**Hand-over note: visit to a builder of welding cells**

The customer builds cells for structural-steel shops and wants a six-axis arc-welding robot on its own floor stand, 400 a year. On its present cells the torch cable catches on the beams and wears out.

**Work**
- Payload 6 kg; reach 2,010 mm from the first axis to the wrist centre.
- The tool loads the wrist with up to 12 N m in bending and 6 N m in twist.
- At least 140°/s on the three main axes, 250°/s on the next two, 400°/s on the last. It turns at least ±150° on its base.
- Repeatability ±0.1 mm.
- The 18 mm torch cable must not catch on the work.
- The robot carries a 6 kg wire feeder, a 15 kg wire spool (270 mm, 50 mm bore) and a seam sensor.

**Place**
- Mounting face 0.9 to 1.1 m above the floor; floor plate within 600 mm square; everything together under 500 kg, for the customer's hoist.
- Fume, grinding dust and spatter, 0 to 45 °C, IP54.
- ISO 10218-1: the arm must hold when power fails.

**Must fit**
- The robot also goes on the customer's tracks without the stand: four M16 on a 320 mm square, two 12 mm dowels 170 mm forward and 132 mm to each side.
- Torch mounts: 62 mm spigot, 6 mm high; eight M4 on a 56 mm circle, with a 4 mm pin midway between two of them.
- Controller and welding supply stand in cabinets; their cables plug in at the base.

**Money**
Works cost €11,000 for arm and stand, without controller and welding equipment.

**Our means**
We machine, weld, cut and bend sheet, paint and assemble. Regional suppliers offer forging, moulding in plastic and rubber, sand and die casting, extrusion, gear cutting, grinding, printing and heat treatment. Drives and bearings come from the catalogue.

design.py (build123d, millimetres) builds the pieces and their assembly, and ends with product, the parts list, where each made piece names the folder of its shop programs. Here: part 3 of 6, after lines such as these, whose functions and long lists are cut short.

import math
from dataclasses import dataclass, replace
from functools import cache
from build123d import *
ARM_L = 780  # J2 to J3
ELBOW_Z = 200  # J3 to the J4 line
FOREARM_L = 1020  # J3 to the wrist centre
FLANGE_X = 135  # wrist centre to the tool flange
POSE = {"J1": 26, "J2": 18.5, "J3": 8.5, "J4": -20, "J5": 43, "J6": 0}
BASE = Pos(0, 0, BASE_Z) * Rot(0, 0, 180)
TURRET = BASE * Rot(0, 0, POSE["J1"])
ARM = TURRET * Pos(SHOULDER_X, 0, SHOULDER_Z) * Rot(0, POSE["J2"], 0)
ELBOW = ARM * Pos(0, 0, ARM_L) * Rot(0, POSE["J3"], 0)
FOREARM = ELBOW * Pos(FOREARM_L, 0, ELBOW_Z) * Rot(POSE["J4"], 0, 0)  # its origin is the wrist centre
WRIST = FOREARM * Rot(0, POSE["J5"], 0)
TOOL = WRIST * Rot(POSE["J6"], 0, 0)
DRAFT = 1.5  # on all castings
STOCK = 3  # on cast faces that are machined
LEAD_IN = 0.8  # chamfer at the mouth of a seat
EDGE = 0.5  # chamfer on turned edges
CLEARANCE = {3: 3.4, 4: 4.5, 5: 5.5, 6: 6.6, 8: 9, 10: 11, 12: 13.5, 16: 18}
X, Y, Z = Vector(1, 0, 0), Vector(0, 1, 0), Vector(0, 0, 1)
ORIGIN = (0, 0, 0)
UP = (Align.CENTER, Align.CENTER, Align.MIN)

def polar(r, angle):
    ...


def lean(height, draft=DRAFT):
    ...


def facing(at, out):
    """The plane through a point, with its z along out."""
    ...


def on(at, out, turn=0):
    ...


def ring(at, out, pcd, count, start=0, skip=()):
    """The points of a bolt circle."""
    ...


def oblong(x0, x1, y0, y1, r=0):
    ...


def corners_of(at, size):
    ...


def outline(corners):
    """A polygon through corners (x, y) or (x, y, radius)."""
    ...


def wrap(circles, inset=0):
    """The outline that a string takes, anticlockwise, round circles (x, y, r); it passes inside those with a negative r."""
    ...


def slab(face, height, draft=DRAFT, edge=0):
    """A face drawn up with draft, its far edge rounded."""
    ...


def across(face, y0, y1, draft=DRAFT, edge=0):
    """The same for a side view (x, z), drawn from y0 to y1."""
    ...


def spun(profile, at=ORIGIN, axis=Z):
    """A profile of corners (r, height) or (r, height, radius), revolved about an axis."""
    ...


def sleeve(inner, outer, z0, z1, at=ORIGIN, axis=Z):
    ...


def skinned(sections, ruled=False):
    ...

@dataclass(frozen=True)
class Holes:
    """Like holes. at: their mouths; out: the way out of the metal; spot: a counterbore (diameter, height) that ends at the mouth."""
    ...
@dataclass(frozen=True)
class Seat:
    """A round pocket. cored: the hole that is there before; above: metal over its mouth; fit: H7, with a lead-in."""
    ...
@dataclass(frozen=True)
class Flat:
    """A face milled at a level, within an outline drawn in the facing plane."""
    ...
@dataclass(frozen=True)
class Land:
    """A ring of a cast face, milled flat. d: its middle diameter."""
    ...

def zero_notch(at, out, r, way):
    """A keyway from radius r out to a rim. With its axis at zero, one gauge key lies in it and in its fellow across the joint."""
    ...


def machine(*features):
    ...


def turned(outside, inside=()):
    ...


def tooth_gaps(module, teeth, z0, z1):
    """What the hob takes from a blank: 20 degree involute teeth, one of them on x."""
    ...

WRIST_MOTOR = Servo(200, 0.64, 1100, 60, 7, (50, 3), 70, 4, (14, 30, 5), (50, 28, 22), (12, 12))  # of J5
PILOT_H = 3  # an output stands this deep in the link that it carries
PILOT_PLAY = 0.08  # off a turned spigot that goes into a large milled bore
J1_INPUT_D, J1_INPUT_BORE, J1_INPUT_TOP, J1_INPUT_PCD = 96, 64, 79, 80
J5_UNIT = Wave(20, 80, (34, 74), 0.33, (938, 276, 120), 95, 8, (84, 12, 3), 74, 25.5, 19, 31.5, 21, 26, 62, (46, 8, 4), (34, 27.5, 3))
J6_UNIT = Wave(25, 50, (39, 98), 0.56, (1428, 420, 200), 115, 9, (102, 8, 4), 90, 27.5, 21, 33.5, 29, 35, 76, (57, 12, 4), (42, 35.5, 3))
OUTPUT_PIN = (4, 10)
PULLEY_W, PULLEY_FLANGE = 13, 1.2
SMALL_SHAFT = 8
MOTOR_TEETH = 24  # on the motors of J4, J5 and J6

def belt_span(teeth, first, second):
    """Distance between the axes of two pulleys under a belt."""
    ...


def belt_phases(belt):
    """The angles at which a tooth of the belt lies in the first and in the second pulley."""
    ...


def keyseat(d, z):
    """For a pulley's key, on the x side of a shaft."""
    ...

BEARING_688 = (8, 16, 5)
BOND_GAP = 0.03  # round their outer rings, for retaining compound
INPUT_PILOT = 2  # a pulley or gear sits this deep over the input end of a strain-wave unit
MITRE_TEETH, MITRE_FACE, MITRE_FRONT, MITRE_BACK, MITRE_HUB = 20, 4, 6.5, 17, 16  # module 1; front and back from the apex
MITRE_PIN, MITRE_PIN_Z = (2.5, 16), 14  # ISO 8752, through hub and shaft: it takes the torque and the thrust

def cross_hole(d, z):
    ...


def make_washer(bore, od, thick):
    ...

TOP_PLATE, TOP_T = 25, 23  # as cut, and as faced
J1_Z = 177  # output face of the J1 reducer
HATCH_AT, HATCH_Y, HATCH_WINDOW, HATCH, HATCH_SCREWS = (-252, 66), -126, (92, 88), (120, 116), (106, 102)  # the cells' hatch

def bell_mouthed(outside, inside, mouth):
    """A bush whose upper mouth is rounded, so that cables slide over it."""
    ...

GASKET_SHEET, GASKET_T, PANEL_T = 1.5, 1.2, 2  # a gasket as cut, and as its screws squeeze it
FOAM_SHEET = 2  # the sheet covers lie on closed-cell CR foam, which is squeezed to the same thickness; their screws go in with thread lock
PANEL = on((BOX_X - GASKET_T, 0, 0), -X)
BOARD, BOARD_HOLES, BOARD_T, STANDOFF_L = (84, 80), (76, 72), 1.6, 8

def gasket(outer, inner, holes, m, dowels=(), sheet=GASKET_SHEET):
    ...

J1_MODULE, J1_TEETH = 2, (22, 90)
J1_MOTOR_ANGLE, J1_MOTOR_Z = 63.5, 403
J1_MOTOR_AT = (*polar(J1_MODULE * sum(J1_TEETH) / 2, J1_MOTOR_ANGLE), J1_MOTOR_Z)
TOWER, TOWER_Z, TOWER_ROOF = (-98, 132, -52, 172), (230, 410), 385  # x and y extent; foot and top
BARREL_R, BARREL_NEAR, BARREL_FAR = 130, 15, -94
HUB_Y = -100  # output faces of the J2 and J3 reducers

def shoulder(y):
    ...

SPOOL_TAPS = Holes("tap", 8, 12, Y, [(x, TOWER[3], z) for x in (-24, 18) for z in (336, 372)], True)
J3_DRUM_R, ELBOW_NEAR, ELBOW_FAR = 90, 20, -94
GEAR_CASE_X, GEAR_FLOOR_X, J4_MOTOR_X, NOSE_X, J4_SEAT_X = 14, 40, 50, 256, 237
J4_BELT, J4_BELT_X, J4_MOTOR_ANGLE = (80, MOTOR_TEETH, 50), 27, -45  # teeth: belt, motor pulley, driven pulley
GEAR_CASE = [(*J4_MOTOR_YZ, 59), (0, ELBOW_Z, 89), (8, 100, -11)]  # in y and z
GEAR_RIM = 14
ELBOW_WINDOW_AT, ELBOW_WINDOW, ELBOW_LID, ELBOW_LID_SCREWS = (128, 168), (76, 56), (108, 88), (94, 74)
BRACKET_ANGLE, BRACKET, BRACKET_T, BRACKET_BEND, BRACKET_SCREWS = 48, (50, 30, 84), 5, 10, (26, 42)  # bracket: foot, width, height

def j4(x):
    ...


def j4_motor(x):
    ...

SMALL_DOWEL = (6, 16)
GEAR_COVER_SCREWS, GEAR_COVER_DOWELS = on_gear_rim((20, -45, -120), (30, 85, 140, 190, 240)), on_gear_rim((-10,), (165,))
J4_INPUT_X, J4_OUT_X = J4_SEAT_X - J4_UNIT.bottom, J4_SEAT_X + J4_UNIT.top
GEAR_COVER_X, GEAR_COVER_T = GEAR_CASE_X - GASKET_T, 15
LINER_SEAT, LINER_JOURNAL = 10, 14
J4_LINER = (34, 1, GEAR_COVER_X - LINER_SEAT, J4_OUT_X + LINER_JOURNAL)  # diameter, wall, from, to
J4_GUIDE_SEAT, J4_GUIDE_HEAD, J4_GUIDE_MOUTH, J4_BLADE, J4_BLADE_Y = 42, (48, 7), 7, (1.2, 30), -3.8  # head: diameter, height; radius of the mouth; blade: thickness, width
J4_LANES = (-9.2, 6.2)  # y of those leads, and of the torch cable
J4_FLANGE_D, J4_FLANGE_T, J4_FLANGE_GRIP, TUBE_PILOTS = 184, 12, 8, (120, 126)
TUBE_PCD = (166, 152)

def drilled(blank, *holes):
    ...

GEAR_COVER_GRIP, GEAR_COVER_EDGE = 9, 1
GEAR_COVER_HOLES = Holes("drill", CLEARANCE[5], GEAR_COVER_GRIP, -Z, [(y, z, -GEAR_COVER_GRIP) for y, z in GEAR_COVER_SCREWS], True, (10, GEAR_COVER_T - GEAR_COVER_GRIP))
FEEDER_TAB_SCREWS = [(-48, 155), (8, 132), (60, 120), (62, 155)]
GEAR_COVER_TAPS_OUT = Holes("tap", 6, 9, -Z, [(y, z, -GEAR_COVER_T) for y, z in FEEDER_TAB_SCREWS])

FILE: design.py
GEAR_COVER_CUTS = [
    Seat(J4_LINER[0] + 0.1, LINER_SEAT, Z, (0, ELBOW_Z, 0), fit=True),
    Seat(J4_GUIDE_SEAT, GEAR_COVER_T - LINER_SEAT, -Z, (0, ELBOW_Z, -GEAR_COVER_T), fit=True),
    Holes("ream", SMALL_DOWEL[0], SMALL_DOWEL[1] / 2, Z, [(y, z, 0) for y, z in GEAR_COVER_DOWELS]),
    GEAR_COVER_HOLES,
    GEAR_COVER_TAPS_OUT,
]


def make_gear_cover():
    with BuildPart() as part:
        extrude(wrap(GEAR_CASE), amount=-GEAR_COVER_T)
        chamfer(part.faces().sort_by(Axis.Z)[0].edges(), GEAR_COVER_EDGE)
        machine(*GEAR_COVER_CUTS)
    return part.part


def make_gear_gasket():
    return gasket(wrap(GEAR_CASE), wrap(GEAR_CASE, GEAR_RIM), GEAR_COVER_SCREWS, 5, GEAR_COVER_DOWELS)


SPLITTER, SPLITTER_SCREWS = (68, 48, 26), [(-29, 4), (29, 4)]
SPLITTER_GLANDS = [(-14, -9, 24), (14, -9, 24), *((x, 16, 13) for x in (-24, -8, 8, 24))]  # power and signals in; wrist power, wrist encoders, feeder and sensor out
ELBOW_LID_HOLES = corners_of((0, 0), ELBOW_LID_SCREWS)


def make_elbow_lid():
    with BuildPart() as part:
        with BuildSketch():
            RectangleRounded(*ELBOW_LID, 10)
            with Locations(*ELBOW_LID_HOLES, *SPLITTER_SCREWS):
                Circle(CLEARANCE[4] / 2, mode=Mode.SUBTRACT)
            for x, y, d in SPLITTER_GLANDS:
                with Locations((x, y)):
                    Circle(d / 2 + 0.25, mode=Mode.SUBTRACT)
        extrude(amount=PANEL_T)
    return part.part


def make_lid_gasket():
    return gasket(RectangleRounded(*ELBOW_LID, 10), RectangleRounded(*ELBOW_WINDOW, 10), ELBOW_LID_HOLES, 4, sheet=FOAM_SHEET)


def make_elbow_splitter():
    with BuildPart() as part:
        extrude(outline(oblong(-SPLITTER[0] / 2, SPLITTER[0] / 2, -SPLITTER[1] / 2, SPLITTER[1] / 2, 8)), amount=-SPLITTER[2])
        for x, y, d in SPLITTER_GLANDS:
            add(spun([(0, 0), (d / 2, 0), (d / 2, d / 2), (0.4 * d, 0.75 * d), (0, 0.75 * d)], (x, y, 0)))
        with Locations(*SPLITTER_SCREWS):
            Hole(4 / 2, 10)
    return part.part


BRACKET_HOLES = Holes("drill", CLEARANCE[6], BRACKET_T, Z, [(x, 0, BRACKET_T) for x in BRACKET_SCREWS], True)
BRACKET_TAP = Holes("tap", 6, BRACKET_T, X, [(BRACKET_T, 0, 52)], True)


def make_harness_bracket():
    (foot, wide, high), t, r = BRACKET, BRACKET_T, BRACKET_BEND
    with BuildPart() as part:
        extrude(Plane.XZ * outline([(foot, 0), (foot, t), (t, t, r), (t, high), (0, high), (0, 0, r + t)]), amount=wide / 2, both=True)
        machine(BRACKET_HOLES, BRACKET_TAP)
    return part.part


# ================================================================== forearm tube
TUBE_X, TUBE_L, TUBE_FLANGE_T = J4_OUT_X + J4_FLANGE_T, 331, (12, 14)
TUBE_R, ROOT_R, TUBE_WALL, TUBE_SOCKET, TUBE_SPIGOT = (71, 68), 86, 6, 6, 3.5
TUBE_REAR_HOLES = Holes("tap", 6, TUBE_FLANGE_T[0], -Z, ring(ORIGIN, Z, TUBE_PCD[0], 12, 15), True)
TUBE_FRONT_HOLES = Holes("drill", CLEARANCE[6], TUBE_FLANGE_T[1], Z, ring((0, 0, TUBE_L), Z, TUBE_PCD[1], 8, 22.5), True)
TUBE_DOWELS = [Holes("ream", SMALL_DOWEL[0], t, way, ring((0, 0, z), Z, pcd, 1, 90), True) for t, way, z, pcd in zip(TUBE_FLANGE_T, (-Z, Z), (0, TUBE_L), TUBE_PCD)]
TUBE_WAIST = [(TUBE_R[0] + 4, 17), (TUBE_R[0], 46, 120), (TUBE_R[1], TUBE_L - 40, 200), (TUBE_R[1] + 2, TUBE_L - TUBE_FLANGE_T[1] - 5)]
TUBE_BORE = [(TUBE_PILOTS[1] / 2 - 7, TUBE_L - 12), (TUBE_R[1] - TUBE_WALL, TUBE_L - 40, 20), (TUBE_R[0] - TUBE_WALL, 46, 20), (TUBE_PILOTS[0] / 2 - 3, 14)]


def make_forearm_tube():
    rear, front, end, (ta, tb) = J4_FLANGE_D / 2, ROOT_R, TUBE_L + TUBE_SPIGOT, TUBE_FLANGE_T
    a, b = TUBE_PILOTS[0] / 2, (TUBE_PILOTS[1] - PILOT_PLAY) / 2
    with BuildPart() as part:
        add(spun([
            (a + LEAD_IN, 0), (rear - EDGE, 0), (rear, EDGE), (rear, ta - EDGE), (rear - EDGE, ta), (TUBE_WAIST[0][0], ta), *TUBE_WAIST,
            (TUBE_WAIST[-1][0], TUBE_L - tb), (front - EDGE, TUBE_L - tb), (front, TUBE_L - tb + EDGE), (front, TUBE_L - EDGE), (front - EDGE, TUBE_L),
            (b, TUBE_L), (b, end - EDGE), (b - EDGE, end), (TUBE_BORE[0][0], end), *TUBE_BORE, (TUBE_BORE[-1][0], TUBE_SOCKET), (a, TUBE_SOCKET), (a, LEAD_IN),
        ]))
        machine(TUBE_REAR_HOLES, TUBE_FRONT_HOLES, *TUBE_DOWELS)
    return part.part


# ================================================================== wrist arm
ROOT_X = TUBE_X + TUBE_L - FOREARM_L
ROOT_T = 19
WRIST_WALL = 6
# The side view: circles that the outline wraps.
SIDE = [(-380, -66, 16), (-160, -135, -146), (0, 0, 57), (-188, 76, 60), (-368, 108, 28)]
SIDE_IN, COVER_Y, COVER_H, COVER_DRAFT, COVER_WALL = -66, -115, 31, 6, 4
HUMP_Y, HUMP_FLOOR, HUMP_FRONT = 18, 54, (-168, -204)  # its front, at the arm and at its near face
ROOT_ROWS = [(ROOT_X + ROOT_T - 2, 81), (-374, 72), (-350, 52), (-324, 34)]  # x, radius
J5_OUT_Y = -62
J5_SEAT_Y, J5_WALL_Y = J5_OUT_Y - J5_UNIT.top, -97
J5_BELT, J6_BELT = (130, MOTOR_TEETH, 30), (160, MOTOR_TEETH, 20)  # teeth: belt, motor pulley, driven pulley
MOTOR_Z = 94
J5_MOTOR_X, J6_MOTOR_X = (-math.sqrt(belt_span(*belt) ** 2 - MOTOR_Z**2) for belt in (J5_BELT, J6_BELT))
J5_BELT_Y = J5_SEAT_Y - J5_UNIT.bottom + INPUT_PILOT - PULLEY_W / 2
J6_BELT_Y = J5_BELT_Y - PULLEY_W - 2
J5_MOTOR_Y, J6_MOTOR_Y = J5_BELT_Y + 21, J6_BELT_Y + 21
MOTOR_PLATE_T, MOTOR_PLATE_W, MOTOR_PLATE_SCREWS = 5, 62, [(-20, -50), (20, -42)]  # staggered, so that a key passes the J6 belt to both
SIDE_SCREWS = [(-386, -71), (-388, 30), (-380, 124), (-286, 128), (-176, 126), (-64, 79), (45, 18), (8, -48), (-203, 13), (-298, -33)]
SIDE_BOSS_R, SIDE_GRIP = 6, 19
HUMP_PLUG_AT, HUMP_PLUG_D = (-317, 92), 18
HOLDER_SCREWS, HOLDER_Y = (-344, -300), -84
WRIST_SPLITTER_AT, WRIST_SPLITTER_Y, WRIST_SPLITTER = (-302, 4), -92, (44, 36, 16)
WRIST_PORT_X, WRIST_PORT_D, WRIST_LEADS = -369, 30, [(0, -5.5, 9), (0, 5.5, 8)]  # the way of the power and the encoder lead into the belt room
SIDE_TOP = SIDE[3][1] + SIDE[3][2]
HOLDER_UP = Vector(0, *polar(1, 90 - DRAFT))

ROOT_TAPS = Holes("tap", 6, 13, -X, ring((ROOT_X, 0, 0), X, TUBE_PCD[1], 8, 22.5))
ROOT_DOWEL = Holes("ream", SMALL_DOWEL[0], SMALL_DOWEL[1] / 2, -X, ring((ROOT_X, 0, 0), X, TUBE_PCD[1], 1, 90))
J5_CASE_TAPS = Holes("tap", 3, 9, Y, ring((0, J5_SEAT_Y, 0), Y, *J5_UNIT.case[:2]))
SIDE_TAPS = Holes("tap", 4, 12, -Y, [(x, COVER_Y, z) for x, z in SIDE_SCREWS])
MOTOR_PLATE_TAPS = [Holes("tap", 4, 10, -Y, [(x + u, y, MOTOR_Z + v) for u, v in MOTOR_PLATE_SCREWS]) for x, y in ((J5_MOTOR_X, J5_MOTOR_Y), (J6_MOTOR_X, J6_MOTOR_Y))]
HOLDER_TAPS = Holes("tap", 4, WRIST_WALL, HOLDER_UP, [(x, HOLDER_Y, SIDE_TOP - lean(HOLDER_Y - COVER_Y)) for x in HOLDER_SCREWS], True)
WRIST_SPLITTER_TAP = Holes("tap", 4, 10.5, -Y, [(WRIST_SPLITTER_AT[0], WRIST_SPLITTER_Y, WRIST_SPLITTER_AT[1])], spot=(20, 3))
FIXTURE_TAPS = Holes("tap", 5, WRIST_WALL, Y, [(-262, SIDE_IN, 16), (-96, SIDE_IN, 44)], True)  # they hold the casting on the mill, and are then blanked by screws
WRIST_ARM_CUTS = {
    "fixture threads": FIXTURE_TAPS,
    "root face": Seat(2 * ROOT_R + 6, STOCK, -X, (ROOT_X - STOCK, 0, 0), 108),
    "root pilot": Seat(TUBE_PILOTS[1], 4, -X, (ROOT_X, 0, 0), 108, fit=True),
    "root threads": ROOT_TAPS,
    "root dowel": ROOT_DOWEL,
    "J5 seat": Seat(J5_UNIT.od + 2, STOCK, Y, (0, J5_SEAT_Y + STOCK, 0), J5_UNIT.body - 6, SIDE_IN - J5_SEAT_Y - STOCK),
    "J5 bore": Seat(J5_UNIT.body, J5_SEAT_Y - J5_WALL_Y, Y, (0, J5_SEAT_Y, 0), J5_UNIT.body - 6, fit=True),
    "J5 case threads": J5_CASE_TAPS,
    "J5 zero notch": zero_notch((0, SIDE_IN, 0), Y, J5_UNIT.od / 2 - 4, -Z),
    "plug hole": Seat(HUMP_PLUG_D, WRIST_WALL + 1, Y, (HUMP_PLUG_AT[0], HUMP_Y, HUMP_PLUG_AT[1])),
    "cover face": Flat(-Y, (0, COVER_Y, 0), oblong(ROOT_X - 10, 80, -105, 160)),
    **{f"{axis} plate seat": Flat(-Y, (x, y, MOTOR_Z), oblong(-36, 36, -64, -28, 7)) for axis, x, y in (("J5", J5_MOTOR_X, J5_MOTOR_Y), ("J6", J6_MOTOR_X, J6_MOTOR_Y))},
    "cover threads": SIDE_TAPS,
    "J5 plate threads": MOTOR_PLATE_TAPS[0],
    "J6 plate threads": MOTOR_PLATE_TAPS[1],
    "splitter thread": WRIST_SPLITTER_TAP,
    "holder threads": HOLDER_TAPS,
}


def scoop(wall=0):
    """What is taken from the block to leave the arm and the hump: room for the torch cable and the wrist."""
    rows = ((SIDE_IN - wall, HUMP_FRONT[0], HUMP_FLOOR - 2), (HUMP_Y + 2, HUMP_FRONT[1], HUMP_FLOOR + 2))
    with BuildPart() as part:
        add(skinned([Plane.XZ.offset(-y) * outline([(-450, -150), (120, -150), (120, 200), (x - wall, 200), (x - wall, z + wall, 22 - wall), (-450, z + wall)][::-1]) for y, x, z in rows], True))
    return part.part


def root_section(x, r):
    return facing((x, 0, 0), X) * outline([(-84, -r - 2), (r, -r + 2, r - 3), (r, r - 2, r - 3), (-84, r + 2)])


@cache
def wrist_arm_skin():
    with BuildPart() as part:
        add(across(wrap(SIDE, -lean(STOCK)), COVER_Y - STOCK, HUMP_Y, edge=9))
        add(scoop(), mode=Mode.SUBTRACT)
        add(skinned([root_section(*row) for row in ROOT_ROWS]).split(Plane((ROOT_ROWS[-1][0] - 3, 0, 0), z_dir=(*polar(1, DRAFT), 0)), Keep.BOTTOM))
        add(across(outline(oblong(-380, -340, 30, HUMP_FLOOR + 4, 5)), SIDE_IN - 2, HUMP_Y - 8, edge=4))  # web under the hump
        add(spun([(0, -STOCK), (ROOT_R, -STOCK), (ROOT_R, ROOT_T + 2, 4), (0, ROOT_T + 2)], (ROOT_X, 0, 0), X))
    return part.part

@cache
def wrist_arm_room():
    w, mouth = WRIST_WALL, COVER_Y - STOCK - 1
    with BuildPart() as part:
        add(across(wrap(SIDE, w), mouth, HUMP_Y - w, edge=4))
        add(scoop(w), mode=Mode.SUBTRACT)
        add(spun([(0, J5_WALL_Y), (SIDE[2][2] - 2, J5_WALL_Y), (SIDE[2][2] - 1, SIDE_IN), (0, SIDE_IN)], ORIGIN, Y), mode=Mode.SUBTRACT)
        for x, z in SIDE_SCREWS:
            add(spun([(0, mouth), (SIDE_BOSS_R, mouth), (SIDE_BOSS_R + 1, SIDE_IN - 2), (0, SIDE_IN - 2)], (x, 0, z), Y), mode=Mode.SUBTRACT)
        for x, y in ((J5_MOTOR_X, J5_MOTOR_Y), (J6_MOTOR_X, J6_MOTOR_Y)):  # seats of the motor plates
            add(across(wrap([(x + u, MOTOR_Z + v, 9) for u, v in MOTOR_PLATE_SCREWS]), SIDE_IN - 2, y - STOCK), mode=Mode.SUBTRACT)
        add(spun([(0, WRIST_SPLITTER_Y - SIDE_IN + 2), (8, WRIST_SPLITTER_Y - SIDE_IN + 2), (7, 2), (0, 2)], WRIST_SPLITTER_TAP.at[0], -Y), mode=Mode.SUBTRACT)
        add(spun([(0, ROOT_X - STOCK - 1), (54, ROOT_X - STOCK - 1), (54, -382, 10), (22, -338, 10), (22, -320), (0, -320)], ORIGIN, X))
        add(sleeve(0, WRIST_PORT_D, -80, -10, (WRIST_PORT_X, 0, 0), Y))
        r, flange = J5_UNIT.body / 2 - 3, J5_UNIT.od / 2 - 2
        add(spun([(0, J5_WALL_Y - 1), (r, J5_WALL_Y - 1), (r, J5_SEAT_Y + STOCK), (flange, J5_SEAT_Y + STOCK), (flange, SIDE_IN + 1), (0, SIDE_IN + 1)], ORIGIN, Y))
    return part.part


def make_wrist_arm():
    with BuildPart() as part:
        add(wrist_arm_skin())
        add(wrist_arm_room(), mode=Mode.SUBTRACT)
        machine(*WRIST_ARM_CUTS.values())
    return part.part


# The side cover is drawn on its joint face: x and y are the arm's x and z.
SIDE_COVER_HOLES = Holes("drill", CLEARANCE[4], SIDE_GRIP, Z, [(x, z, SIDE_GRIP) for x, z in SIDE_SCREWS], True, (8, COVER_H - SIDE_GRIP))
SIDE_COVER_CUTS = [Flat(-Z, ORIGIN, oblong(ROOT_X - 10, 80, -160, 105)), SIDE_COVER_HOLES]


@cache
def side_cover_skin():
    with BuildPart() as part:
        add(Pos(0, 0, -STOCK) * slab(wrap(SIDE, -lean(STOCK, COVER_DRAFT)), COVER_H + STOCK, COVER_DRAFT, 12))
    return part.part


@cache
def side_cover_room():
    with BuildPart() as part:
        add(Pos(0, 0, -STOCK) * slab(wrap(SIDE, COVER_WALL + 0.5), COVER_H + STOCK - COVER_WALL, COVER_DRAFT, 8))
        with Locations(*SIDE_SCREWS):
            add(spun([(0, -STOCK), (SIDE_BOSS_R, -STOCK), (SIDE_BOSS_R + 2, COVER_H), (0, COVER_H)]), mode=Mode.SUBTRACT)
    return part.part


def make_side_cover():
    with BuildPart() as part:
        add(side_cover_skin())
        add(side_cover_room(), mode=Mode.SUBTRACT)
        machine(*SIDE_COVER_CUTS)
    return part.part


def make_side_gasket():
    with BuildSketch() as opening:
        add(wrap(SIDE, WRIST_WALL))
        with Locations(*SIDE_SCREWS):
            Circle(SIDE_BOSS_R, mode=Mode.SUBTRACT)
    return gasket(wrap(SIDE), opening.sketch, SIDE_SCREWS, 4)


MOTOR_PLATE_THREADS = Holes("tap", 4, MOTOR_PLATE_T, Z, ring((0, 0, MOTOR_PLATE_T), Z, WRIST_MOTOR.pcd, 4, 45), True)
TENSION = 6  # the slots let a motor move this far, to tension its belt


def make_motor_plate():
    with BuildPart() as part:
        with BuildSketch():
            add(outline(oblong(-MOTOR_PLATE_W / 2, MOTOR_PLATE_W / 2, MOTOR_PLATE_SCREWS[0][1] - 8, MOTOR_PLATE_W / 2, 5)))
            Circle(WRIST_MOTOR.pilot[0] / 2 + 0.1, mode=Mode.SUBTRACT)
            with Locations(*MOTOR_PLATE_SCREWS):
                SlotCenterToCenter(TENSION, CLEARANCE[4], mode=Mode.SUBTRACT)
        extrude(amount=MOTOR_PLATE_T)
        machine(MOTOR_PLATE_THREADS)
    return part.part


def make_wrist_splitter():
    with BuildPart() as part:
        extrude(outline(oblong(-WRIST_SPLITTER[0] / 2, WRIST_SPLITTER[0] / 2, -WRIST_SPLITTER[1] / 2, WRIST_SPLITTER[1] / 2, 4)), amount=WRIST_SPLITTER[2])
        Hole(CLEARANCE[4] / 2)
    return part.part


HOLDER_T, HOLDER_R = 5, 10  # thickness, inner radius of the bend
HOLDER_FOOT, HOLDER_EYE, HOLDER_EYE_R = (-352, -278, 12, -28), (-226, 128), (27, 17)  # foot: x from and to, y of its toe and of the upright


def make_cable_holder():
    """Drawn on the hump, about the line of its screws."""
    (x0, x1, toe, heel), t, r = HOLDER_FOOT, HOLDER_T, HOLDER_R
    with BuildPart() as part:
        extrude(facing((x0, 0, 0), X) * outline([(toe, 0), (toe, t), (heel + t, t, r), (heel + t, 4 * t), (heel, 4 * t), (heel, 0, r + t)][::-1]), amount=x1 - x0)
        with BuildSketch(Plane.XZ.offset(-heel)):
            add(outline([(x0, 4 * t), (x1, 4 * t), (x1, 30, 4), (x1 - 12, 34, 4), (HOLDER_EYE[0] + 6, HOLDER_EYE[1] - 6), (HOLDER_EYE[0] - 6, HOLDER_EYE[1] + 6), (x1 - 48, 34, 10), (x0, 28, 4)]))
            with Locations(HOLDER_EYE):
                Circle(HOLDER_EYE_R[0])
                Circle(HOLDER_EYE_R[1], mode=Mode.SUBTRACT)
        extrude(amount=-t)
        with Locations(*((x, 0, t) for x in HOLDER_SCREWS)):
            Hole(CLEARANCE[4] / 2, t)
    return part.part


# ================================================================== wrist
WRIST_R, WRIST_BACK, J6_SEAT_X, J6_ROOM_X = 61, 46, 100, 54
MITRE_BARREL_R, MITRE_ROOM_D, CAP_Y, J5_HUB_GRIP = 41, 55, -21, 8
J6_TEETH, J6_MODULE = (28, 48), 1
COUNTER_Y = -J6_MODULE * sum(J6_TEETH) / 2
SPACER = (8.1, 10.5, 13.5)  # bore, diameter, length
PULLEY_SPACER = (*SPACER[:2], J5_BELT_Y - J6_BELT_Y - PULLEY_W)  # it takes the mitre gear's thrust from the J6 pulley to the bearing
COUNTER_BEARINGS = (MITRE_BACK + SPACER[2], J6_ROOM_X - BEARING_688[2])
J6_BORE, J6_LINER_D, J6_LINER_FOOT, J6_LINER_COLLAR = 25, 27, 29, (32, 2)
J6_COLLAR_X = J6_ROOM_X - J6_LINER_COLLAR[1]
J6_LINER = [(J6_LINER_FOOT + 0.05, WRIST_BACK - 3, J6_COLLAR_X), (J6_LINER_COLLAR[0], J6_COLLAR_X, J6_ROOM_X), (J6_LINER_D, J6_ROOM_X, FLANGE_X)]
WRIST_BUSH = ([(J6_BORE + 0.1, -12, 0), (34, 0, 7)], [(21, -12, 7)], 5.5)  # in the liner's mouth, where J5 bends the torch cable: outside, bore, radius of the mouth
SHAFT_SEAL = (10, 20, 4)  # on the J6 shaft; it keeps the gears' grease from the belts
MITRE_FLOOR_Y = J5_OUT_Y + J5_HUB_GRIP + SHAFT_SEAL[2]
J5_HUB_TURN, J6_HUB_TURN = 22.5, 120
SHAFT_BEARING_Y = J5_OUT_Y + J5_HUB_GRIP - BEARING_688[2] - 0.5
CAP_PCD, CAP_D, CAP_T = 66, 75, 3

J6_CASE_TURN = 180 / J6_UNIT.case[1]  # the pinion passes between two screws
J6_CASE_TAPS = Holes("tap", 4, 10, X, ring((J6_SEAT_X, 0, 0), X, *J6_UNIT.case[:2], J6_CASE_TURN))
J5_HUB_HOLES = Holes("drill", CLEARANCE[4], J5_HUB_GRIP, Y, ring((0, J5_OUT_Y + J5_HUB_GRIP, 0), Y, *J5_UNIT.hub[:2], J5_HUB_TURN), True, (8, SHAFT_SEAL[2]))
# Grease goes in at the mitre gears, through a passage, and out past the spur gears.
WRIST_GREASE_TAPS = [Holes("tap", 10, 13, -X, [(2 - MITRE_BARREL_R, COUNTER_Y, 0)], True, (16, 2)), Holes("tap", 10, 18, Y, [(J6_ROOM_X + 10, WRIST_R - 2, 0)], True, (16, 2))]
CAP_TAPS = Holes("tap", 3, 8, Y, ring((0, CAP_Y, 0), Y, CAP_PCD, 4, 45))
PINION_ROOM_D = J6_MODULE * (J6_TEETH[0] + 2) + 2
WRIST_BODY_CUTS = {
    "J6 seat": Seat(2 * WRIST_R + 8, STOCK, X, (J6_SEAT_X + STOCK, 0, 0), J6_UNIT.body - 6, 2),
    "J6 bore": Seat(J6_UNIT.body, J6_UNIT.depth + 1, X, (J6_SEAT_X, 0, 0), J6_UNIT.body - 6, fit=True),
    "pinion room": Seat(PINION_ROOM_D, J6_SEAT_X - J6_ROOM_X, X, (J6_SEAT_X, COUNTER_Y, 0)),
    "counter bearings": Seat(BEARING_688[1] + BOND_GAP, J6_ROOM_X - COUNTER_BEARINGS[0], X, (J6_ROOM_X, COUNTER_Y, 0), fit=True),
    "counter hole": Holes("drill", 13, 8, X, [(COUNTER_BEARINGS[0], COUNTER_Y, 0)], True),
    "liner collar": Seat(J6_LINER_COLLAR[0] + 2, J6_LINER_COLLAR[1], X, (J6_ROOM_X, 0, 0)),
    "liner bore": Seat(J6_LINER_FOOT, J6_COLLAR_X - WRIST_BACK + 4, X, (J6_COLLAR_X, 0, 0), fit=True),
    "grease passage": Holes("drill", 8, 40, X, [(J6_ROOM_X + 2, COUNTER_Y + 6, 17)], True),
    "grease inlet": WRIST_GREASE_TAPS[0],
    "grease outlet": WRIST_GREASE_TAPS[1],
    "J6 zero notch": zero_notch((J6_SEAT_X, 0, 0), X, WRIST_R - 7, -Z),
    "J6 case threads": J6_CASE_TAPS,
    "cap face": Seat(CAP_D + 9, STOCK, Y, (0, CAP_Y + STOCK, 0), 0, STOCK),
    "mitre room": Seat(MITRE_ROOM_D, CAP_Y - MITRE_FLOOR_Y, Y, (0, CAP_Y, 0), fit=True),
    "shaft seal": Seat(SHAFT_SEAL[1], SHAFT_SEAL[2], Y, (0, MITRE_FLOOR_Y, 0), fit=True),
    "shaft bearing": Seat(BEARING_688[1] + BOND_GAP, BEARING_688[2] + 0.5, Y, (0, J5_OUT_Y + J5_HUB_GRIP, 0)),
    "shaft hole": Holes("drill", 13, 3, Y, [(0, SHAFT_BEARING_Y, 0)], True),
    "hub holes": J5_HUB_HOLES,
    "cap threads": CAP_TAPS,
    "J5 face": Seat(2 * MITRE_BARREL_R + 8, STOCK, -Y, (0, J5_OUT_Y - PILOT_H - STOCK, 0), 0, STOCK),
    "J5 pilot": Seat(J5_UNIT.out, PILOT_H, -Y, (0, J5_OUT_Y - PILOT_H, 0), fit=True),
    "J5 pin": Holes("ream", OUTPUT_PIN[0], OUTPUT_PIN[1] / 2, -Y, J5_UNIT.dowel((0, J5_OUT_Y, 0), Y, J5_HUB_TURN)),
    "J5 zero notch": zero_notch((0, J5_OUT_Y - PILOT_H, 0), -Y, MITRE_BARREL_R - 7, -Z),
}


@cache
def wrist_body_skin():
    far, near = J5_OUT_Y - PILOT_H - STOCK, CAP_Y + STOCK
    with BuildPart() as part:
        add(spun([(0, WRIST_BACK - 3), (WRIST_R, WRIST_BACK + 3, 7), (WRIST_R, J6_SEAT_X + STOCK - 1), (0, J6_SEAT_X + 2 * STOCK + 2)], ORIGIN, X))
        add(spun([(0, far - STOCK), (MITRE_BARREL_R, far + 1, 2), (MITRE_BARREL_R, near - 1, 2), (0, near + STOCK)], ORIGIN, Y))
        web = slab(outline([(5, -60), (64, -60), (64, CAP_Y - 2), (5, CAP_Y - 2)]), 36, edge=8)
        add([web, web.mirror(Plane.XY)])
    return part.part


@cache
def wrist_body_room():
    r = J6_UNIT.body / 2 - 3
    return spun([(0, J6_ROOM_X), (r, J6_ROOM_X, 4), (r, J6_SEAT_X + 3 * STOCK), (0, J6_SEAT_X + 3 * STOCK)], ORIGIN, X)


def make_wrist_body():
    with BuildPart() as part:
        add(wrist_body_skin())
        add(wrist_body_room(), mode=Mode.SUBTRACT)
        machine(*WRIST_BODY_CUTS.values())
    return part.part


WRIST_CAP = ([(MITRE_ROOM_D - 0.06, -2, 0), (CAP_D, 0, CAP_T)], [])
WRIST_CAP_CUTS = [Seat(20, 3, -Z, (0, 0, -2)), Holes("drill", CLEARANCE[3], CAP_T, Z, ring((0, 0, CAP_T), Z, CAP_PCD, 4, 45), True)]
CAP_RING = Land(38, 14, Z, (0, 0, CAP_T - 1))  # the shallow ring in its face
# The J6 shaft is drawn along the wrist's y, the countershaft and the J6 gear along its x
J6_SHAFT = ([(SMALL_SHAFT, J6_BELT_Y - PULLEY_W / 2, SHAFT_BEARING_Y + BEARING_688[2]), (SHAFT_SEAL[0], SHAFT_BEARING_Y + BEARING_688[2], COUNTER_Y + MITRE_FRONT), (SMALL_SHAFT, COUNTER_Y + MITRE_FRONT, COUNTER_Y + MITRE_BACK)], [])
J6_KEYSEAT, J6_SHAFT_PIN = keyseat(SMALL_SHAFT, J6_BELT_Y), cross_hole(SMALL_SHAFT, COUNTER_Y + MITRE_PIN_Z)
J6_INPUT_X = J6_SEAT_X - J6_UNIT.bottom
J6_GEAR_GRIP = 8
J6_FACE = (J6_INPUT_X - J6_GEAR_GRIP, J6_INPUT_X + INPUT_PILOT)
J6_GEAR = ([(J6_MODULE * (J6_TEETH[1] + 2), *J6_FACE)], [(J6_UNIT.bore, J6_FACE[0], J6_INPUT_X), (J6_UNIT.end[0], J6_INPUT_X, J6_FACE[1])])
J6_GEAR_HOLES = Holes("drill", CLEARANCE[3], J6_GEAR_GRIP, -Z, ring((0, 0, J6_FACE[0]), Z, J6_UNIT.end[1], 6), True)
COUNTERSHAFT = ([(SMALL_SHAFT, MITRE_FRONT + 0.5, J6_ROOM_X), (10, J6_ROOM_X, J6_FACE[0]), (J6_MODULE * (J6_TEETH[0] + 2), *J6_FACE)], [])
COUNTER_PIN = cross_hole(SMALL_SHAFT, MITRE_PIN_Z)
SPACERS = ((MITRE_BACK, COUNTER_BEARINGS[0]), (COUNTER_BEARINGS[0] + BEARING_688[2], COUNTER_BEARINGS[1]))

# The tool flange: a 62 h6 spigot, 6 proud, eight M4 on a 56 circle and a 4 mm pin.
J6_OUT_X = J6_SEAT_X + J6_UNIT.top
SPIGOT, TOOL_PCD, TOOL_PIN = (62, 6), 56, (4, 10)
J6_SEAL = (J6_LINER_D, 41, 7)  # its lip runs on the liner
J6_SEAL_X = J6_OUT_X + J6_SEAL[2] + 0.5
TOOL_FLANGE = ([(82, J6_OUT_X - PILOT_H, FLANGE_X - SPIGOT[1]), (SPIGOT[0] - 0.02, FLANGE_X - SPIGOT[1], FLANGE_X)], [(J6_UNIT.out, J6_OUT_X - PILOT_H, J6_OUT_X), (J6_SEAL[1], J6_OUT_X, J6_SEAL_X), (J6_LINER_D + 1, J6_SEAL_X, FLANGE_X)])
TOOL_FLANGE_GRIP = 4
TOOL_FLANGE_HOLES = Holes("drill", CLEARANCE[4], TOOL_FLANGE_GRIP, Z, ring((0, 0, J6_OUT_X + TOOL_FLANGE_GRIP), Z, J6_UNIT.hub[0], 4), True, (8, FLANGE_X - J6_OUT_X - TOOL_FLANGE_GRIP))
TOOL_TAPS = Holes("tap", 4, 8, Z, ring((0, 0, FLANGE_X), Z, TOOL_PCD, 8, 22.5))
TOOL_PIN_HOLE = Holes("ream", TOOL_PIN[0], TOOL_PIN[1] / 2, Z, ring((0, 0, FLANGE_X), Z, TOOL_PCD, 1, 45))
J6_PIN_HOLE = Holes("ream", OUTPUT_PIN[0], OUTPUT_PIN[1] / 2, -Z, J6_UNIT.dowel((0, 0, J6_OUT_X), Z, J6_HUB_TURN))
TOOL_NOTCH = zero_notch((0, 0, FLANGE_X - SPIGOT[1]), Z, SPIGOT[0] / 2 + 3, -Y)


def make_wrist_cap():
    return drilled(WRIST_CAP, *WRIST_CAP_CUTS, CAP_RING)


def make_j6_shaft():
    return drilled(J6_SHAFT, J6_KEYSEAT, J6_SHAFT_PIN)


def make_spacer():
    return make_washer(*SPACER)


def make_pulley_spacer():
    return make_washer(*PULLEY_SPACER)


def make_countershaft():
    with BuildPart() as part:
        add(turned(*COUNTERSHAFT))
        add(tooth_gaps(J6_MODULE, J6_TEETH[0], *J6_FACE), mode=Mode.SUBTRACT)
        machine(COUNTER_PIN)
    return part.part


def make_j6_gear():
    with BuildPart() as part:
        add(turned(*J6_GEAR))
        add(tooth_gaps(J6_MODULE, J6_TEETH[1], *J6_FACE), mode=Mode.SUBTRACT)
        machine(J6_GEAR_HOLES)
    return part.part


def make_j6_liner():
    return drilled((J6_LINER, []), Seat(J6_BORE, FLANGE_X, -Z, (0, 0, J6_LINER[0][1]), fit=True))


def make_wrist_bush():
    return bell_mouthed(*WRIST_BUSH)


def make_tool_flange():
    return drilled(TOOL_FLANGE, TOOL_FLANGE_HOLES, TOOL_TAPS, TOOL_PIN_HOLE, J6_PIN_HOLE, TOOL_NOTCH)


# ================================================================== torch and seam sensor
# Drawn along the tool's axis: z is the wrist's x, y is the wrist's z.
ADAPTER_X, ADAPTER_T, ADAPTER_EYE_Y = FLANGE_X - 5, 12, 150
ADAPTER_OUTLINE = [(0, 0, 44), (0, ADAPTER_EYE_Y, 17)]
ADAPTER_FACE = ADAPTER_X + ADAPTER_T
RAIL_SCREWS = [(-10, 74), (10, 74)]
ADAPTER_TAPS = Holes("tap", 5, ADAPTER_T, Z, [(x, y, ADAPTER_FACE) for x, y in RAIL_SCREWS], True)
TORCH_SCREWS = TOOL_TAPS.at[::2]
ADAPTER_CUTS = [
    Seat(SPIGOT[0], FLANGE_X - ADAPTER_X, -Z, (0, 0, ADAPTER_X), fit=True),
    Seat(J6_LINER_D + 1, ADAPTER_FACE - FLANGE_X, -Z, (0, 0, FLANGE_X)),
    Holes("drill", CLEARANCE[4], ADAPTER_FACE - FLANGE_X, -Z, TORCH_SCREWS, True),
    Holes("ream", TOOL_PIN[0], ADAPTER_FACE - FLANGE_X, -Z, TOOL_PIN_HOLE.at, True),
    Holes("drill", 20, ADAPTER_T, -Z, [(0, ADAPTER_EYE_Y, ADAPTER_X)], True),  # eye for the sensor's lead; its plug passes
    ADAPTER_TAPS,
]
RAIL_T, RAIL_W, RAIL_FOOT, RAIL_Y, RAIL_L, RAIL_TILT = 8, 36, 60, 126, 200, 10
SENSOR, SENSOR_AT, SENSOR_SCREWS = (44, 46, 88), 122, (20, 66)  # width, height, length; along the rail; along the sensor
RAIL = Pos(0, RAIL_Y, ADAPTER_FACE) * Rot(RAIL_TILT, 0, 0)  # on the rail's outer face, z along it
RAIL_HOLES = [
    ADAPTER_TAPS.mates("drill", CLEARANCE[5], RAIL_T, RAIL_T, through=True),
    Holes("drill", CLEARANCE[4], RAIL_T, Vector(0, *polar(1, RAIL_TILT)), [(RAIL * Pos(0, 0, SENSOR_AT + z)).position for z in SENSOR_SCREWS], True),
]
MOUNT_D, MOUNT_L, MOUNT_GRIP, TORCH_THREAD = 76, 52, 36, 42
TORCH_X = ADAPTER_FACE + MOUNT_L
TORCH_NUT, NECK_D, NECK_BEND, NECK_ANGLE, NECK_BEND_R, NOZZLE_L = (296, 328), 18, 660, 22, 110, 76
TIP = Pos(0, -NECK_BEND_R, NECK_BEND) * Rot(NECK_ANGLE, 0, 0) * Pos(0, NECK_BEND_R, 0)  # the end of the bend


def make_torch_adapter():
    with BuildPart() as part:
        extrude(Pos(0, 0, ADAPTER_X) * wrap(ADAPTER_OUTLINE), amount=ADAPTER_T)
        machine(*ADAPTER_CUTS)
    return part.part


def make_sensor_rail():
    t, end = RAIL_T, [(RAIL * Pos(0, y, RAIL_L)).position for y in (0, -RAIL_T)]
    inner = (RAIL_Y - t / math.cos(math.radians(RAIL_TILT)) - lean(t, RAIL_TILT), ADAPTER_FACE + t, 1.5 * t)
    side = [(RAIL_FOOT, ADAPTER_FACE), (RAIL_Y, ADAPTER_FACE, 2.5 * t), *((p.Y, p.Z) for p in end), inner, (RAIL_FOOT, ADAPTER_FACE + t)]
    with BuildPart() as part:
        extrude(facing(ORIGIN, X) * outline(side), amount=RAIL_W / 2, both=True)
        machine(*RAIL_HOLES)
    return part.part


def make_sensor():
    wide, high, long = SENSOR
    with BuildPart() as part:
        extrude(outline(oblong(-wide / 2, wide / 2, 0, high, 5)), amount=long)
        add(spun([(0, 0), (9, 0), (9, -16), (7, -18), (7, -52), (4, -58), (0, -58)], (0, high - 14, 0)))  # plug
        for z in SENSOR_SCREWS:
            add(sleeve(0, 4, 0, 10, (0, 0, z), Y), mode=Mode.SUBTRACT)
    return part.part


def make_sensor_shield():
    wide, high, long = SENSOR
    with BuildPart() as part:
        extrude(Pos(0, 0, long) * outline(oblong(-wide / 2, wide / 2, -8, high + 18, 5)), amount=14)
        with Locations((0, 10, long + 14), (0, high - 6, long + 14)):
            Hole(8, 10)  # laser and camera
    return part.part


def make_collision_mount():
    with BuildPart() as part:
        add(turned([(MOUNT_D, ADAPTER_FACE, TORCH_X)], [(J6_LINER_D, ADAPTER_FACE, TORCH_X - 14), (TORCH_THREAD, TORCH_X - 14, TORCH_X)]))
        machine(Holes("drill", CLEARANCE[4], MOUNT_GRIP, Z, [(p.X, p.Y, ADAPTER_FACE + MOUNT_GRIP) for p in TORCH_SCREWS], True, (7.6, MOUNT_L - MOUNT_GRIP)))
    return part.part


def make_torch_body():
    nut = TORCH_NUT[0]
    return spun([(9, TORCH_X - 12), (TORCH_THREAD / 2, TORCH_X - 12), (TORCH_THREAD / 2, TORCH_X), (41, TORCH_X, 3), (41, TORCH_X + 16, 3), (36, TORCH_X + 20), (33, nut, 5), (19, nut), (19, nut + 20), (NECK_D / 2, nut + 20), (NECK_D / 2, nut - 30), (3, nut - 30), (3, TORCH_X + 20), (9, TORCH_X + 14)])


def make_torch_nut():
    x0, x1 = TORCH_NUT
    with BuildPart() as part:
        add(spun([(19, x0), (28, x0), (28, x1 - 8), (20, x1), (NECK_D / 2, x1), (NECK_D / 2, x0 + 20), (19, x0 + 20)]))
        with Locations((0, 0, x0)), PolarLocations(30, 12):
            Cylinder(3.5, x1 - x0, align=UP, mode=Mode.SUBTRACT)
    return part.part


def make_torch_neck():
    start, bend, end = (0, 0, TORCH_NUT[0] - 30), (0, 0, NECK_BEND), (TIP * Pos(0, 0, 20)).position
    with BuildPart() as part:
        with BuildLine():
            Line(start, bend)
            TangentArc(bend, TIP.position, tangent=Z)
            Line(TIP.position, end)
        with BuildSketch(Plane.XY.offset(start[2])):
            Circle(NECK_D / 2)
            Circle(3, mode=Mode.SUBTRACT)  # liner and gas
        sweep()
    return part.part


def make_gas_nozzle():
    return spun([(NECK_D / 2, 2), (12, 2), (12, 44), (9, 2 + NOZZLE_L), (7.5, 2 + NOZZLE_L), (9.5, 44), (9.5, 20), (NECK_D / 2, 20)])


def make_contact_tip():
    """With its holder and the gas diffuser."""
    with BuildPart() as part:
        add(spun([(3, 20), (7.5, 20), (7.5, 32), (6, 34), (6, 46), (4, 48), (4, 62), (2.4, NOZZLE_L + 3), (0.7, NOZZLE_L + 3), (0.7, 36), (3, 32)]))
        for angle in (0, 60, 120):
            add(Rot(0, 0, angle) * sleeve(0, 2, -9, 9, (0, 0, 26), X), mode=Mode.SUBTRACT)
    return part.part


# ================================================================== wire feeder
SHELF_T, SHELF_R = 5, 10  # thickness, inner radius of the bends
SHELF_EDGE = 0.25  # its cut edges are broken by hand, since no tumbler takes it
SHELF_Z, SHELF_X, SHELF_Y, SHELF_LIP, SHELF_TAB = 91, -372, (-68, 82), 32, 166  # depth of the lips; top of the tab
SHELF_LIP_X = (-300, -70)
SHELF_GUSSET, SHELF_GUSSET_IN = (180, 52, 6), 2  # they carry the moment from the lips to the tab: length, height, land; from the shelf's edges
SHELF_FRONT = GEAR_COVER_X - GEAR_COVER_T
FEEDER_X, FEEDER_Y, FEEDER_Z = (-362, -112), (-62, 76), (146, 293)
FEEDER_WINDOW = (-308, -146, 186, 256)
FEEDER_EDGE, FEEDER_CAPS, TORCH_SOCKET_L = 12, (14, 18), 72  # radius of the case's ends; depth of the front and the rear cap; length of the socket
FEEDER_SCREWS = [(x, y) for x in (-320, -140) for y in (-40, 54)]
FEEDER_MID = sum(FEEDER_Y) / 2
FEED_ROLLS = [(x, FEEDER_MID, ELBOW_Z + 12 + side * 18.5) for x in (-262, -192) for side in (1, -1)]


def bent_shelf():
    t, r, (y0, y1), top = SHELF_T, SHELF_R, SHELF_Y, SHELF_Z + SHELF_T
    front = SHELF_FRONT - r - 2 * t
    with BuildPart() as part:
        extrude(Pos(0, 0, SHELF_Z) * outline([(SHELF_X, y0, 10), (front, y0), (front, y1), (SHELF_X, y1, 10)]), amount=t)
        tab = [(front, SHELF_Z), (SHELF_FRONT, SHELF_Z, r + t), (SHELF_FRONT, SHELF_TAB), (SHELF_FRONT - t, SHELF_TAB), (SHELF_FRONT - t, top, r), (front, top)]
        add(across(outline(tab), y0, y1, 0))
        for y, way in ((y0, -1), (y1, 1)):  # lips that stiffen it
            inner, outer = y + way * (r + t), y + way * (r + 2 * t)
            lip = [(y, top), (outer, top, r + t), (outer, top - SHELF_LIP), (inner, top - SHELF_LIP), (inner, SHELF_Z, r), (y, SHELF_Z)]
            extrude(facing((SHELF_LIP_X[0], 0, 0), X) * outline(lip), amount=SHELF_LIP_X[1] - SHELF_LIP_X[0])
        with Locations(*((x, y, top) for x, y in FEEDER_SCREWS)):
            Hole(CLEARANCE[6] / 2, t)
        with Locations(*(on((SHELF_FRONT, y, z), X) for y, z in FEEDER_TAB_SCREWS)):
            Hole(CLEARANCE[6] / 2, t)
    return part.part


def make_feeder_shelf():
    with BuildPart() as part:
        add(bent_shelf())
        cut = [f for f in part.faces().filter_by(GeomType.PLANE) if f.area < 1.1 * SHELF_T * f.outer_wire().length / 2]
        chamfer([e for f in cut for e in f.edges()], SHELF_EDGE)
    return part.part


def make_shelf_gusset():
    (long, high, land), corner = SHELF_GUSSET, SHELF_R + 2
    with BuildPart() as part:
        with BuildSketch():
            Polygon((corner, 0), (long, 0), (long, land), (land, high), (0, high), (0, corner), align=None)  # the corner clears the bend
        extrude(amount=SHELF_T)
    return part.part


def feeder_section(x, inset=0):
    return facing((x, 0, 0), X) * outline(oblong(FEEDER_Y[0] + inset, FEEDER_Y[1] - inset, FEEDER_Z[0] + inset, FEEDER_Z[1] - inset, 20 - inset))


def feeder_window(y0, y1):
    return across(outline(oblong(*FEEDER_WINDOW, 10)), y0, y1, 0)


def make_feeder_case():
    x0, x1 = FEEDER_X
    with BuildPart() as part:
        extrude(feeder_section(x0), amount=x1 - x0)
        fillet(part.edges().filter_by(Plane.YZ), FEEDER_EDGE - 1)
        extrude(feeder_section(x0 + FEEDER_EDGE / 2, 3), amount=x1 - x0 - FEEDER_EDGE, mode=Mode.SUBTRACT)
        extrude(feeder_section(x0, FEEDER_EDGE), amount=x1 - x0, mode=Mode.SUBTRACT)
        add(feeder_window(FEEDER_Y[1] - 4, FEEDER_Y[1] + 1), mode=Mode.SUBTRACT)
    return part.part


def make_feeder_window():
    return feeder_window(FEEDER_Y[1] - 3, FEEDER_Y[1])


def make_feeder_frame():
    """Base, end caps, feed plate and motor."""
    (x0, x1), low = FEEDER_X, SHELF_Z + SHELF_T
    with BuildPart() as part:
        add(Pos(0, 0, low) * slab(outline(oblong(x0 - 8, x1 + 6, FEEDER_Y[0] + 6, FEEDER_Y[1] - 6, 8)), FEEDER_Z[0] - low, 0))
        for x, way, deep in zip((x1, x0), (X, -X), FEEDER_CAPS):
            add(skinned([feeder_section(x, FEEDER_EDGE - 1), feeder_section(x + way.X * deep, FEEDER_EDGE + 2)], True))
            extrude(feeder_section(x, FEEDER_EDGE), amount=-6 * way.X)
            with Locations((x + way.X * 3, FEEDER_MID, FEEDER_Z[0] + FEEDER_EDGE / 2)):
                Box(6, 80, FEEDER_EDGE + 6)
        with Locations(((x0 + x1) / 2, FEEDER_MID - 22, ELBOW_Z + 15)):
            Box(x1 - x0, 8, 110)
        add(sleeve(0, 70, 0, 42, ((x0 + x1) / 2, FEEDER_MID - 22, ELBOW_Z + 10), -Y))
        add(spun([(0, 0), (22, 0), (22, 36), (17, 40), (17, TORCH_SOCKET_L - 8), (12, TORCH_SOCKET_L), (0, TORCH_SOCKET_L)], (x1, J4_LANES[1], ELBOW_Z), X))  # torch socket
        add(sleeve(0, 16, 0, 22, (x0 - 14, 0, ELBOW_Z), -X))  # wire inlet
        for x, y in FEEDER_SCREWS:
            add(sleeve(0, 6, 0, 12, (x, y, low)), mode=Mode.SUBTRACT)
        for at in FEED_ROLLS:
            add(sleeve(0, 12, -26, 0, at, Y), mode=Mode.SUBTRACT)
    return part.part


def make_feed_roll():
    return spun([(0, -26), (6, -26), (6, -8), (18, -8), (18, 30, 2), (8, 30), (8, 44, 2), (0, 44)])


# ================================================================== wire spool
SPOOL_AT, SPOOL, COIL_D, SPOOL_HUB_D = (-152, 502), (270, 100), 252, 50  # a D270 spool on a 50 mm hub
SPOOL_ARM_T = 8
GUIDE_AT, GUIDE, GUIDE_TILT = (-398, 650), (25, 88), 32  # side and length of the bar
SPOOL_PCD, SPOOL_Z, COVER_T = 60, 18, 3  # the spool's inner flange stands this far from the arm
COUPLING = (12, 20, 34)  # thread, diameter, length; it keeps the live wire off the arm
COVER_NOTCH = (168, 100)  # where the wire leaves: angle, width
SPOOL_BOSS_D = 13  # the axle stands on three of these, through the cover
SPOOL_ARM_Y = TOWER[3] + SPOOL_ARM_T
WIRE_Y = SPOOL_ARM_Y + SPOOL_Z + SPOOL[1] / 2
SPOOL_SCREWS = ring(ORIGIN, Z, SPOOL_PCD, 3, 90)
GUIDE_HOLES = [Holes("tap", 8, 18, -Z, [ORIGIN]), Holes("tap", COUPLING[0], GUIDE[0], Y, [(0, GUIDE[0] / 2, SPOOL_Z + SPOOL[1] / 2)], True)]


def make_spool_arm():
    """Drawn from the side: x and y are the turret's x and z."""
    (x, z), (gx, gz) = SPOOL_AT, GUIDE_AT
    with BuildPart() as part:
        with BuildSketch():
            add(outline([(-38, 318, 8), (34, 318, 8), (34, 398, 30), (x + 40, z + 45, 60), (gx + 100, gz + 26, 20), (gx - 40, gz + 16, 20), (gx - 86, gz - 26, 6), (gx - 74, gz - 40, 6), (gx - 26, gz - 18, 20), (gx + 76, gz - 22, 30), (x - 48, z - 36, 40), (-38, 380, 30)]))
            with Locations(*((p[0], p[2]) for p in SPOOL_TAPS.at), GUIDE_AT):
                Circle(CLEARANCE[8] / 2, mode=Mode.SUBTRACT)
            with Locations(*((x + p.X, z - p.Y) for p in SPOOL_SCREWS)):
                Circle(CLEARANCE[8] / 2, mode=Mode.SUBTRACT)
        extrude(amount=SPOOL_ARM_T)
    return part.part


def make_wire_guide():
    with BuildPart() as part:
        Box(GUIDE[0], GUIDE[0], GUIDE[1], align=UP)
        machine(*GUIDE_HOLES)
    return part.part


def make_conduit_coupling():
    m, d, long = COUPLING
    return spun([(1.5, -GUIDE[0] + 3), (4, -GUIDE[0]), (m / 2, -GUIDE[0]), (m / 2, 0), (d / 2, 0), (d / 2, long - 10), (d / 2 - 3, long), (1.5, long)])


def make_spool_cover():
    with BuildPart() as part:
        add(spun([(0, 0), (160, 0, 16), (166, 78), (163.5, 78), (157.5, COVER_T, 13), (0, COVER_T)]))
        with Locations(*SPOOL_SCREWS):
            Hole(SPOOL_BOSS_D / 2 + 0.1)
        with Locations((0, 0, SPOOL_Z)), PolarLocations(160, 1, -COVER_NOTCH[0]):
            Box(40, COVER_NOTCH[1], SPOOL[1], align=UP, mode=Mode.SUBTRACT)
    return part.part


def make_spool_axle():
    end = SPOOL_Z + SPOOL[1] + 10
    with BuildPart() as part:
        add(spun([(0, COVER_T), (40, COVER_T), (40, COVER_T + 10), (10, COVER_T + 10), (10, end), (15, end), (15, end + 10, 3), (0, end + 10)]))
        with Locations(*SPOOL_SCREWS):
            Cylinder(SPOOL_BOSS_D / 2, COVER_T, align=UP)
            Cylinder(8 / 2, COVER_T + 10, align=UP, mode=Mode.SUBTRACT)
    return part.part


def make_spool_hub():
    low, end = COVER_T + 10, SPOOL_Z + SPOOL[1] + 10
    return spun([(10.05, low), (48, low), (48, SPOOL_Z), (SPOOL_HUB_D / 2, SPOOL_Z), (SPOOL_HUB_D / 2, end), (10.05, end)])


def make_spool_nut():
    z = SPOOL_Z + SPOOL[1]
    return spun([(SPOOL_HUB_D / 2, z), (42, z), (42, z + 5), (34, z + 10), (SPOOL_HUB_D / 2, z + 10)])


def make_spool():
    r, wide, bore = SPOOL[0] / 2, SPOOL[1], SPOOL_HUB_D / 2 + 0.3
    with BuildPart() as part:
        add(spun([(bore, 0), (r, 0, 1), (r, 5), (80, 5), (80, wide - 5), (r, wide - 5), (r, wide, 1), (bore, wide)]))
        with Locations((0, 0, 6)), PolarLocations(57, 6):  # pockets between the spokes
            Cylinder(17, wide, align=UP, mode=Mode.SUBTRACT)
    return part.part


def make_wire_coil():
    return sleeve(160, COIL_D, 5, SPOOL[1] - 5)


# ================================================================== where everything stands
J4_LINE = ELBOW * on(j4(0), X)
ROLL = FOREARM * on((-FOREARM_L, 0, 0), X)
TORCH = TOOL * on(ORIGIN, X)
PANEL_AT, TOP_AT = BASE * PANEL, BASE * Pos(0, 0, -TOP_T)
PANEL_FACE = PANEL_AT * Pos(0, 0, PANEL_T)
HATCH_ON = BASE * on((HATCH_AT[0], HATCH_Y - GASKET_T, HATCH_AT[1]), -Y)
BOARD_FACE = HATCH_ON * Pos(0, 0, PANEL_T - STANDOFF_L) * Rot(0, 180, 0)


def rise(z, turn=0):
    return Pos(0, 0, z) * Rot(0, 0, turn)


def mouths(frame, holes, gap=0):
    """A place over each of the holes, gap out from its mouth."""
    return [frame * on(Vector(p) + holes.out * gap, holes.out) for p in holes.at]


def pins(frame, holes):
    """A place on the floor of each of the holes."""
    return mouths(frame, holes, -holes.depth)


def aimed(place, fellow):
    """A diamond pin's place, turned until its x looks at the dowel or the pilot that it works with."""
    to = (place.inverse() * fellow).position
    return place * Rot(0, 0, math.degrees(math.atan2(to.Y, to.X)))


def floors(frame, seat):
    return frame * on(Vector(seat.at) - seat.out * seat.depth, seat.out)


def seal_in(frame, seat, size):
    """A lip seal on the floor of its seat; its open side looks at the floor."""
    return floors(frame, seat) * rise(size[2]) * Rot(180, 0, 0)


J1_CASE, J1_CARRIER = TURRET * rise(J1_Z), BASE * rise(J1_Z)
J2_CASE, J2_CARRIER = TURRET * on(shoulder(HUB_Y), Y), ARM * on((0, HUB_Y, 0), Y)
J3_CASE, J3_CARRIER = ELBOW * on((0, HUB_Y, 0), Y), ARM * on((0, HUB_Y, ARM_L), Y)
J4_CASE, J4_OUTPUT = J4_LINE * rise(J4_SEAT_X), ROLL * rise(J4_SEAT_X)
J5_CASE, J5_OUTPUT = FOREARM * on((0, J5_SEAT_Y, 0), Y), WRIST * on((0, J5_SEAT_Y, 0), Y, J5_HUB_TURN)
J6_CASE, J6_OUTPUT = WRIST * on((J6_SEAT_X, 0, 0), X, J6_CASE_TURN), TORCH * rise(J6_SEAT_X, J6_HUB_TURN)

J1_MOTOR_ON, J2_MOTOR_ON = TURRET * on(J1_MOTOR_AT, -Z, 180), TURRET * on(shoulder(BARREL_NEAR), -Y, -90)
J3_MOTOR_ON, J4_MOTOR_ON = ELBOW * on((0, ELBOW_NEAR, 0), -Y), ELBOW * on(j4_motor(J4_MOTOR_X), -X, 90)
MOTOR_PLATES = [FOREARM * on((x, y, MOTOR_Z), -Y) for x, y in ((J5_MOTOR_X, J5_MOTOR_Y), (J6_MOTOR_X, J6_MOTOR_Y))]
J5_MOTOR_ON, J6_MOTOR_ON = (at * Rot(0, 0, 180) for at in MOTOR_PLATES)

# Each pinion has a tooth on the line of centres, and its wheel a gap.
J1_ROTOR = TURRET * on(J1_MOTOR_AT, -Z, 180 - J1_MOTOR_ANGLE)
J1_INPUT = J1_CASE * rise(0, J1_MOTOR_ANGLE + 180 / J1_TEETH[1])
J1_GEAR_ON = J1_INPUT * rise(J1_INPUT_TOP)
J4_SLOPE = 180 - J4_MOTOR_ANGLE
J4_PHASES = [J4_SLOPE + a for a in belt_phases(J4_BELT)]
J4_TURN = 180 + math.remainder(J4_PHASES[1] - 180, 360 / J4_BELT[2])  # the pulley's set screw looks at the key hole
J4_ROTOR, J4_PULLEY_ON = ELBOW * on(j4_motor(J4_MOTOR_X), -X, J4_PHASES[0]), ELBOW * on(j4(J4_BELT_X), -X, J4_TURN)
J4_TRAIN = J4_LINE * rise(0, -J4_TURN)
BELT_SLOPES = [math.degrees(math.atan2(-MOTOR_Z, -x)) for x in (J5_MOTOR_X, J6_MOTOR_X)]
J5_PHASES, J6_PHASES = ([slope + a for a in belt_phases(belt)] for slope, belt in zip(BELT_SLOPES, (J5_BELT, J6_BELT)))
J5_ROTOR, J6_ROTOR = MOTOR_PLATES[0] * rise(0, J5_PHASES[0]), MOTOR_PLATES[1] * rise(0, J6_PHASES[0])
MOTOR_PULLEYS = [J5_ROTOR * rise(J5_MOTOR_Y - J5_BELT_Y), J6_ROTOR * rise(J6_MOTOR_Y - J6_BELT_Y), J4_ROTOR * rise(J4_MOTOR_X - J4_BELT_X)]
J5_PULLEY_ON, J6_PULLEY_ON = FOREARM * on((0, J5_BELT_Y, 0), -Y, J5_PHASES[1]), FOREARM * on((0, J6_BELT_Y, 0), -Y, J6_PHASES[1])
J5_INPUT = FOREARM * on((0, J5_SEAT_Y, 0), Y, -J5_PHASES[1])
SHAFT_TURN = -J6_PHASES[1] - POSE["J5"]
COUNTER_TURN = (180 / MITRE_TEETH - SHAFT_TURN + 180 / MITRE_TEETH) % (360 / MITRE_TEETH) - 180 / MITRE_TEETH
J6_SHAFT_ON, COUNTER_ON = WRIST * on(ORIGIN, Y, SHAFT_TURN), WRIST * on((0, COUNTER_Y, 0), X, COUNTER_TURN)
MITRE_GEARS = [J6_SHAFT_ON * rise(COUNTER_Y), COUNTER_ON]
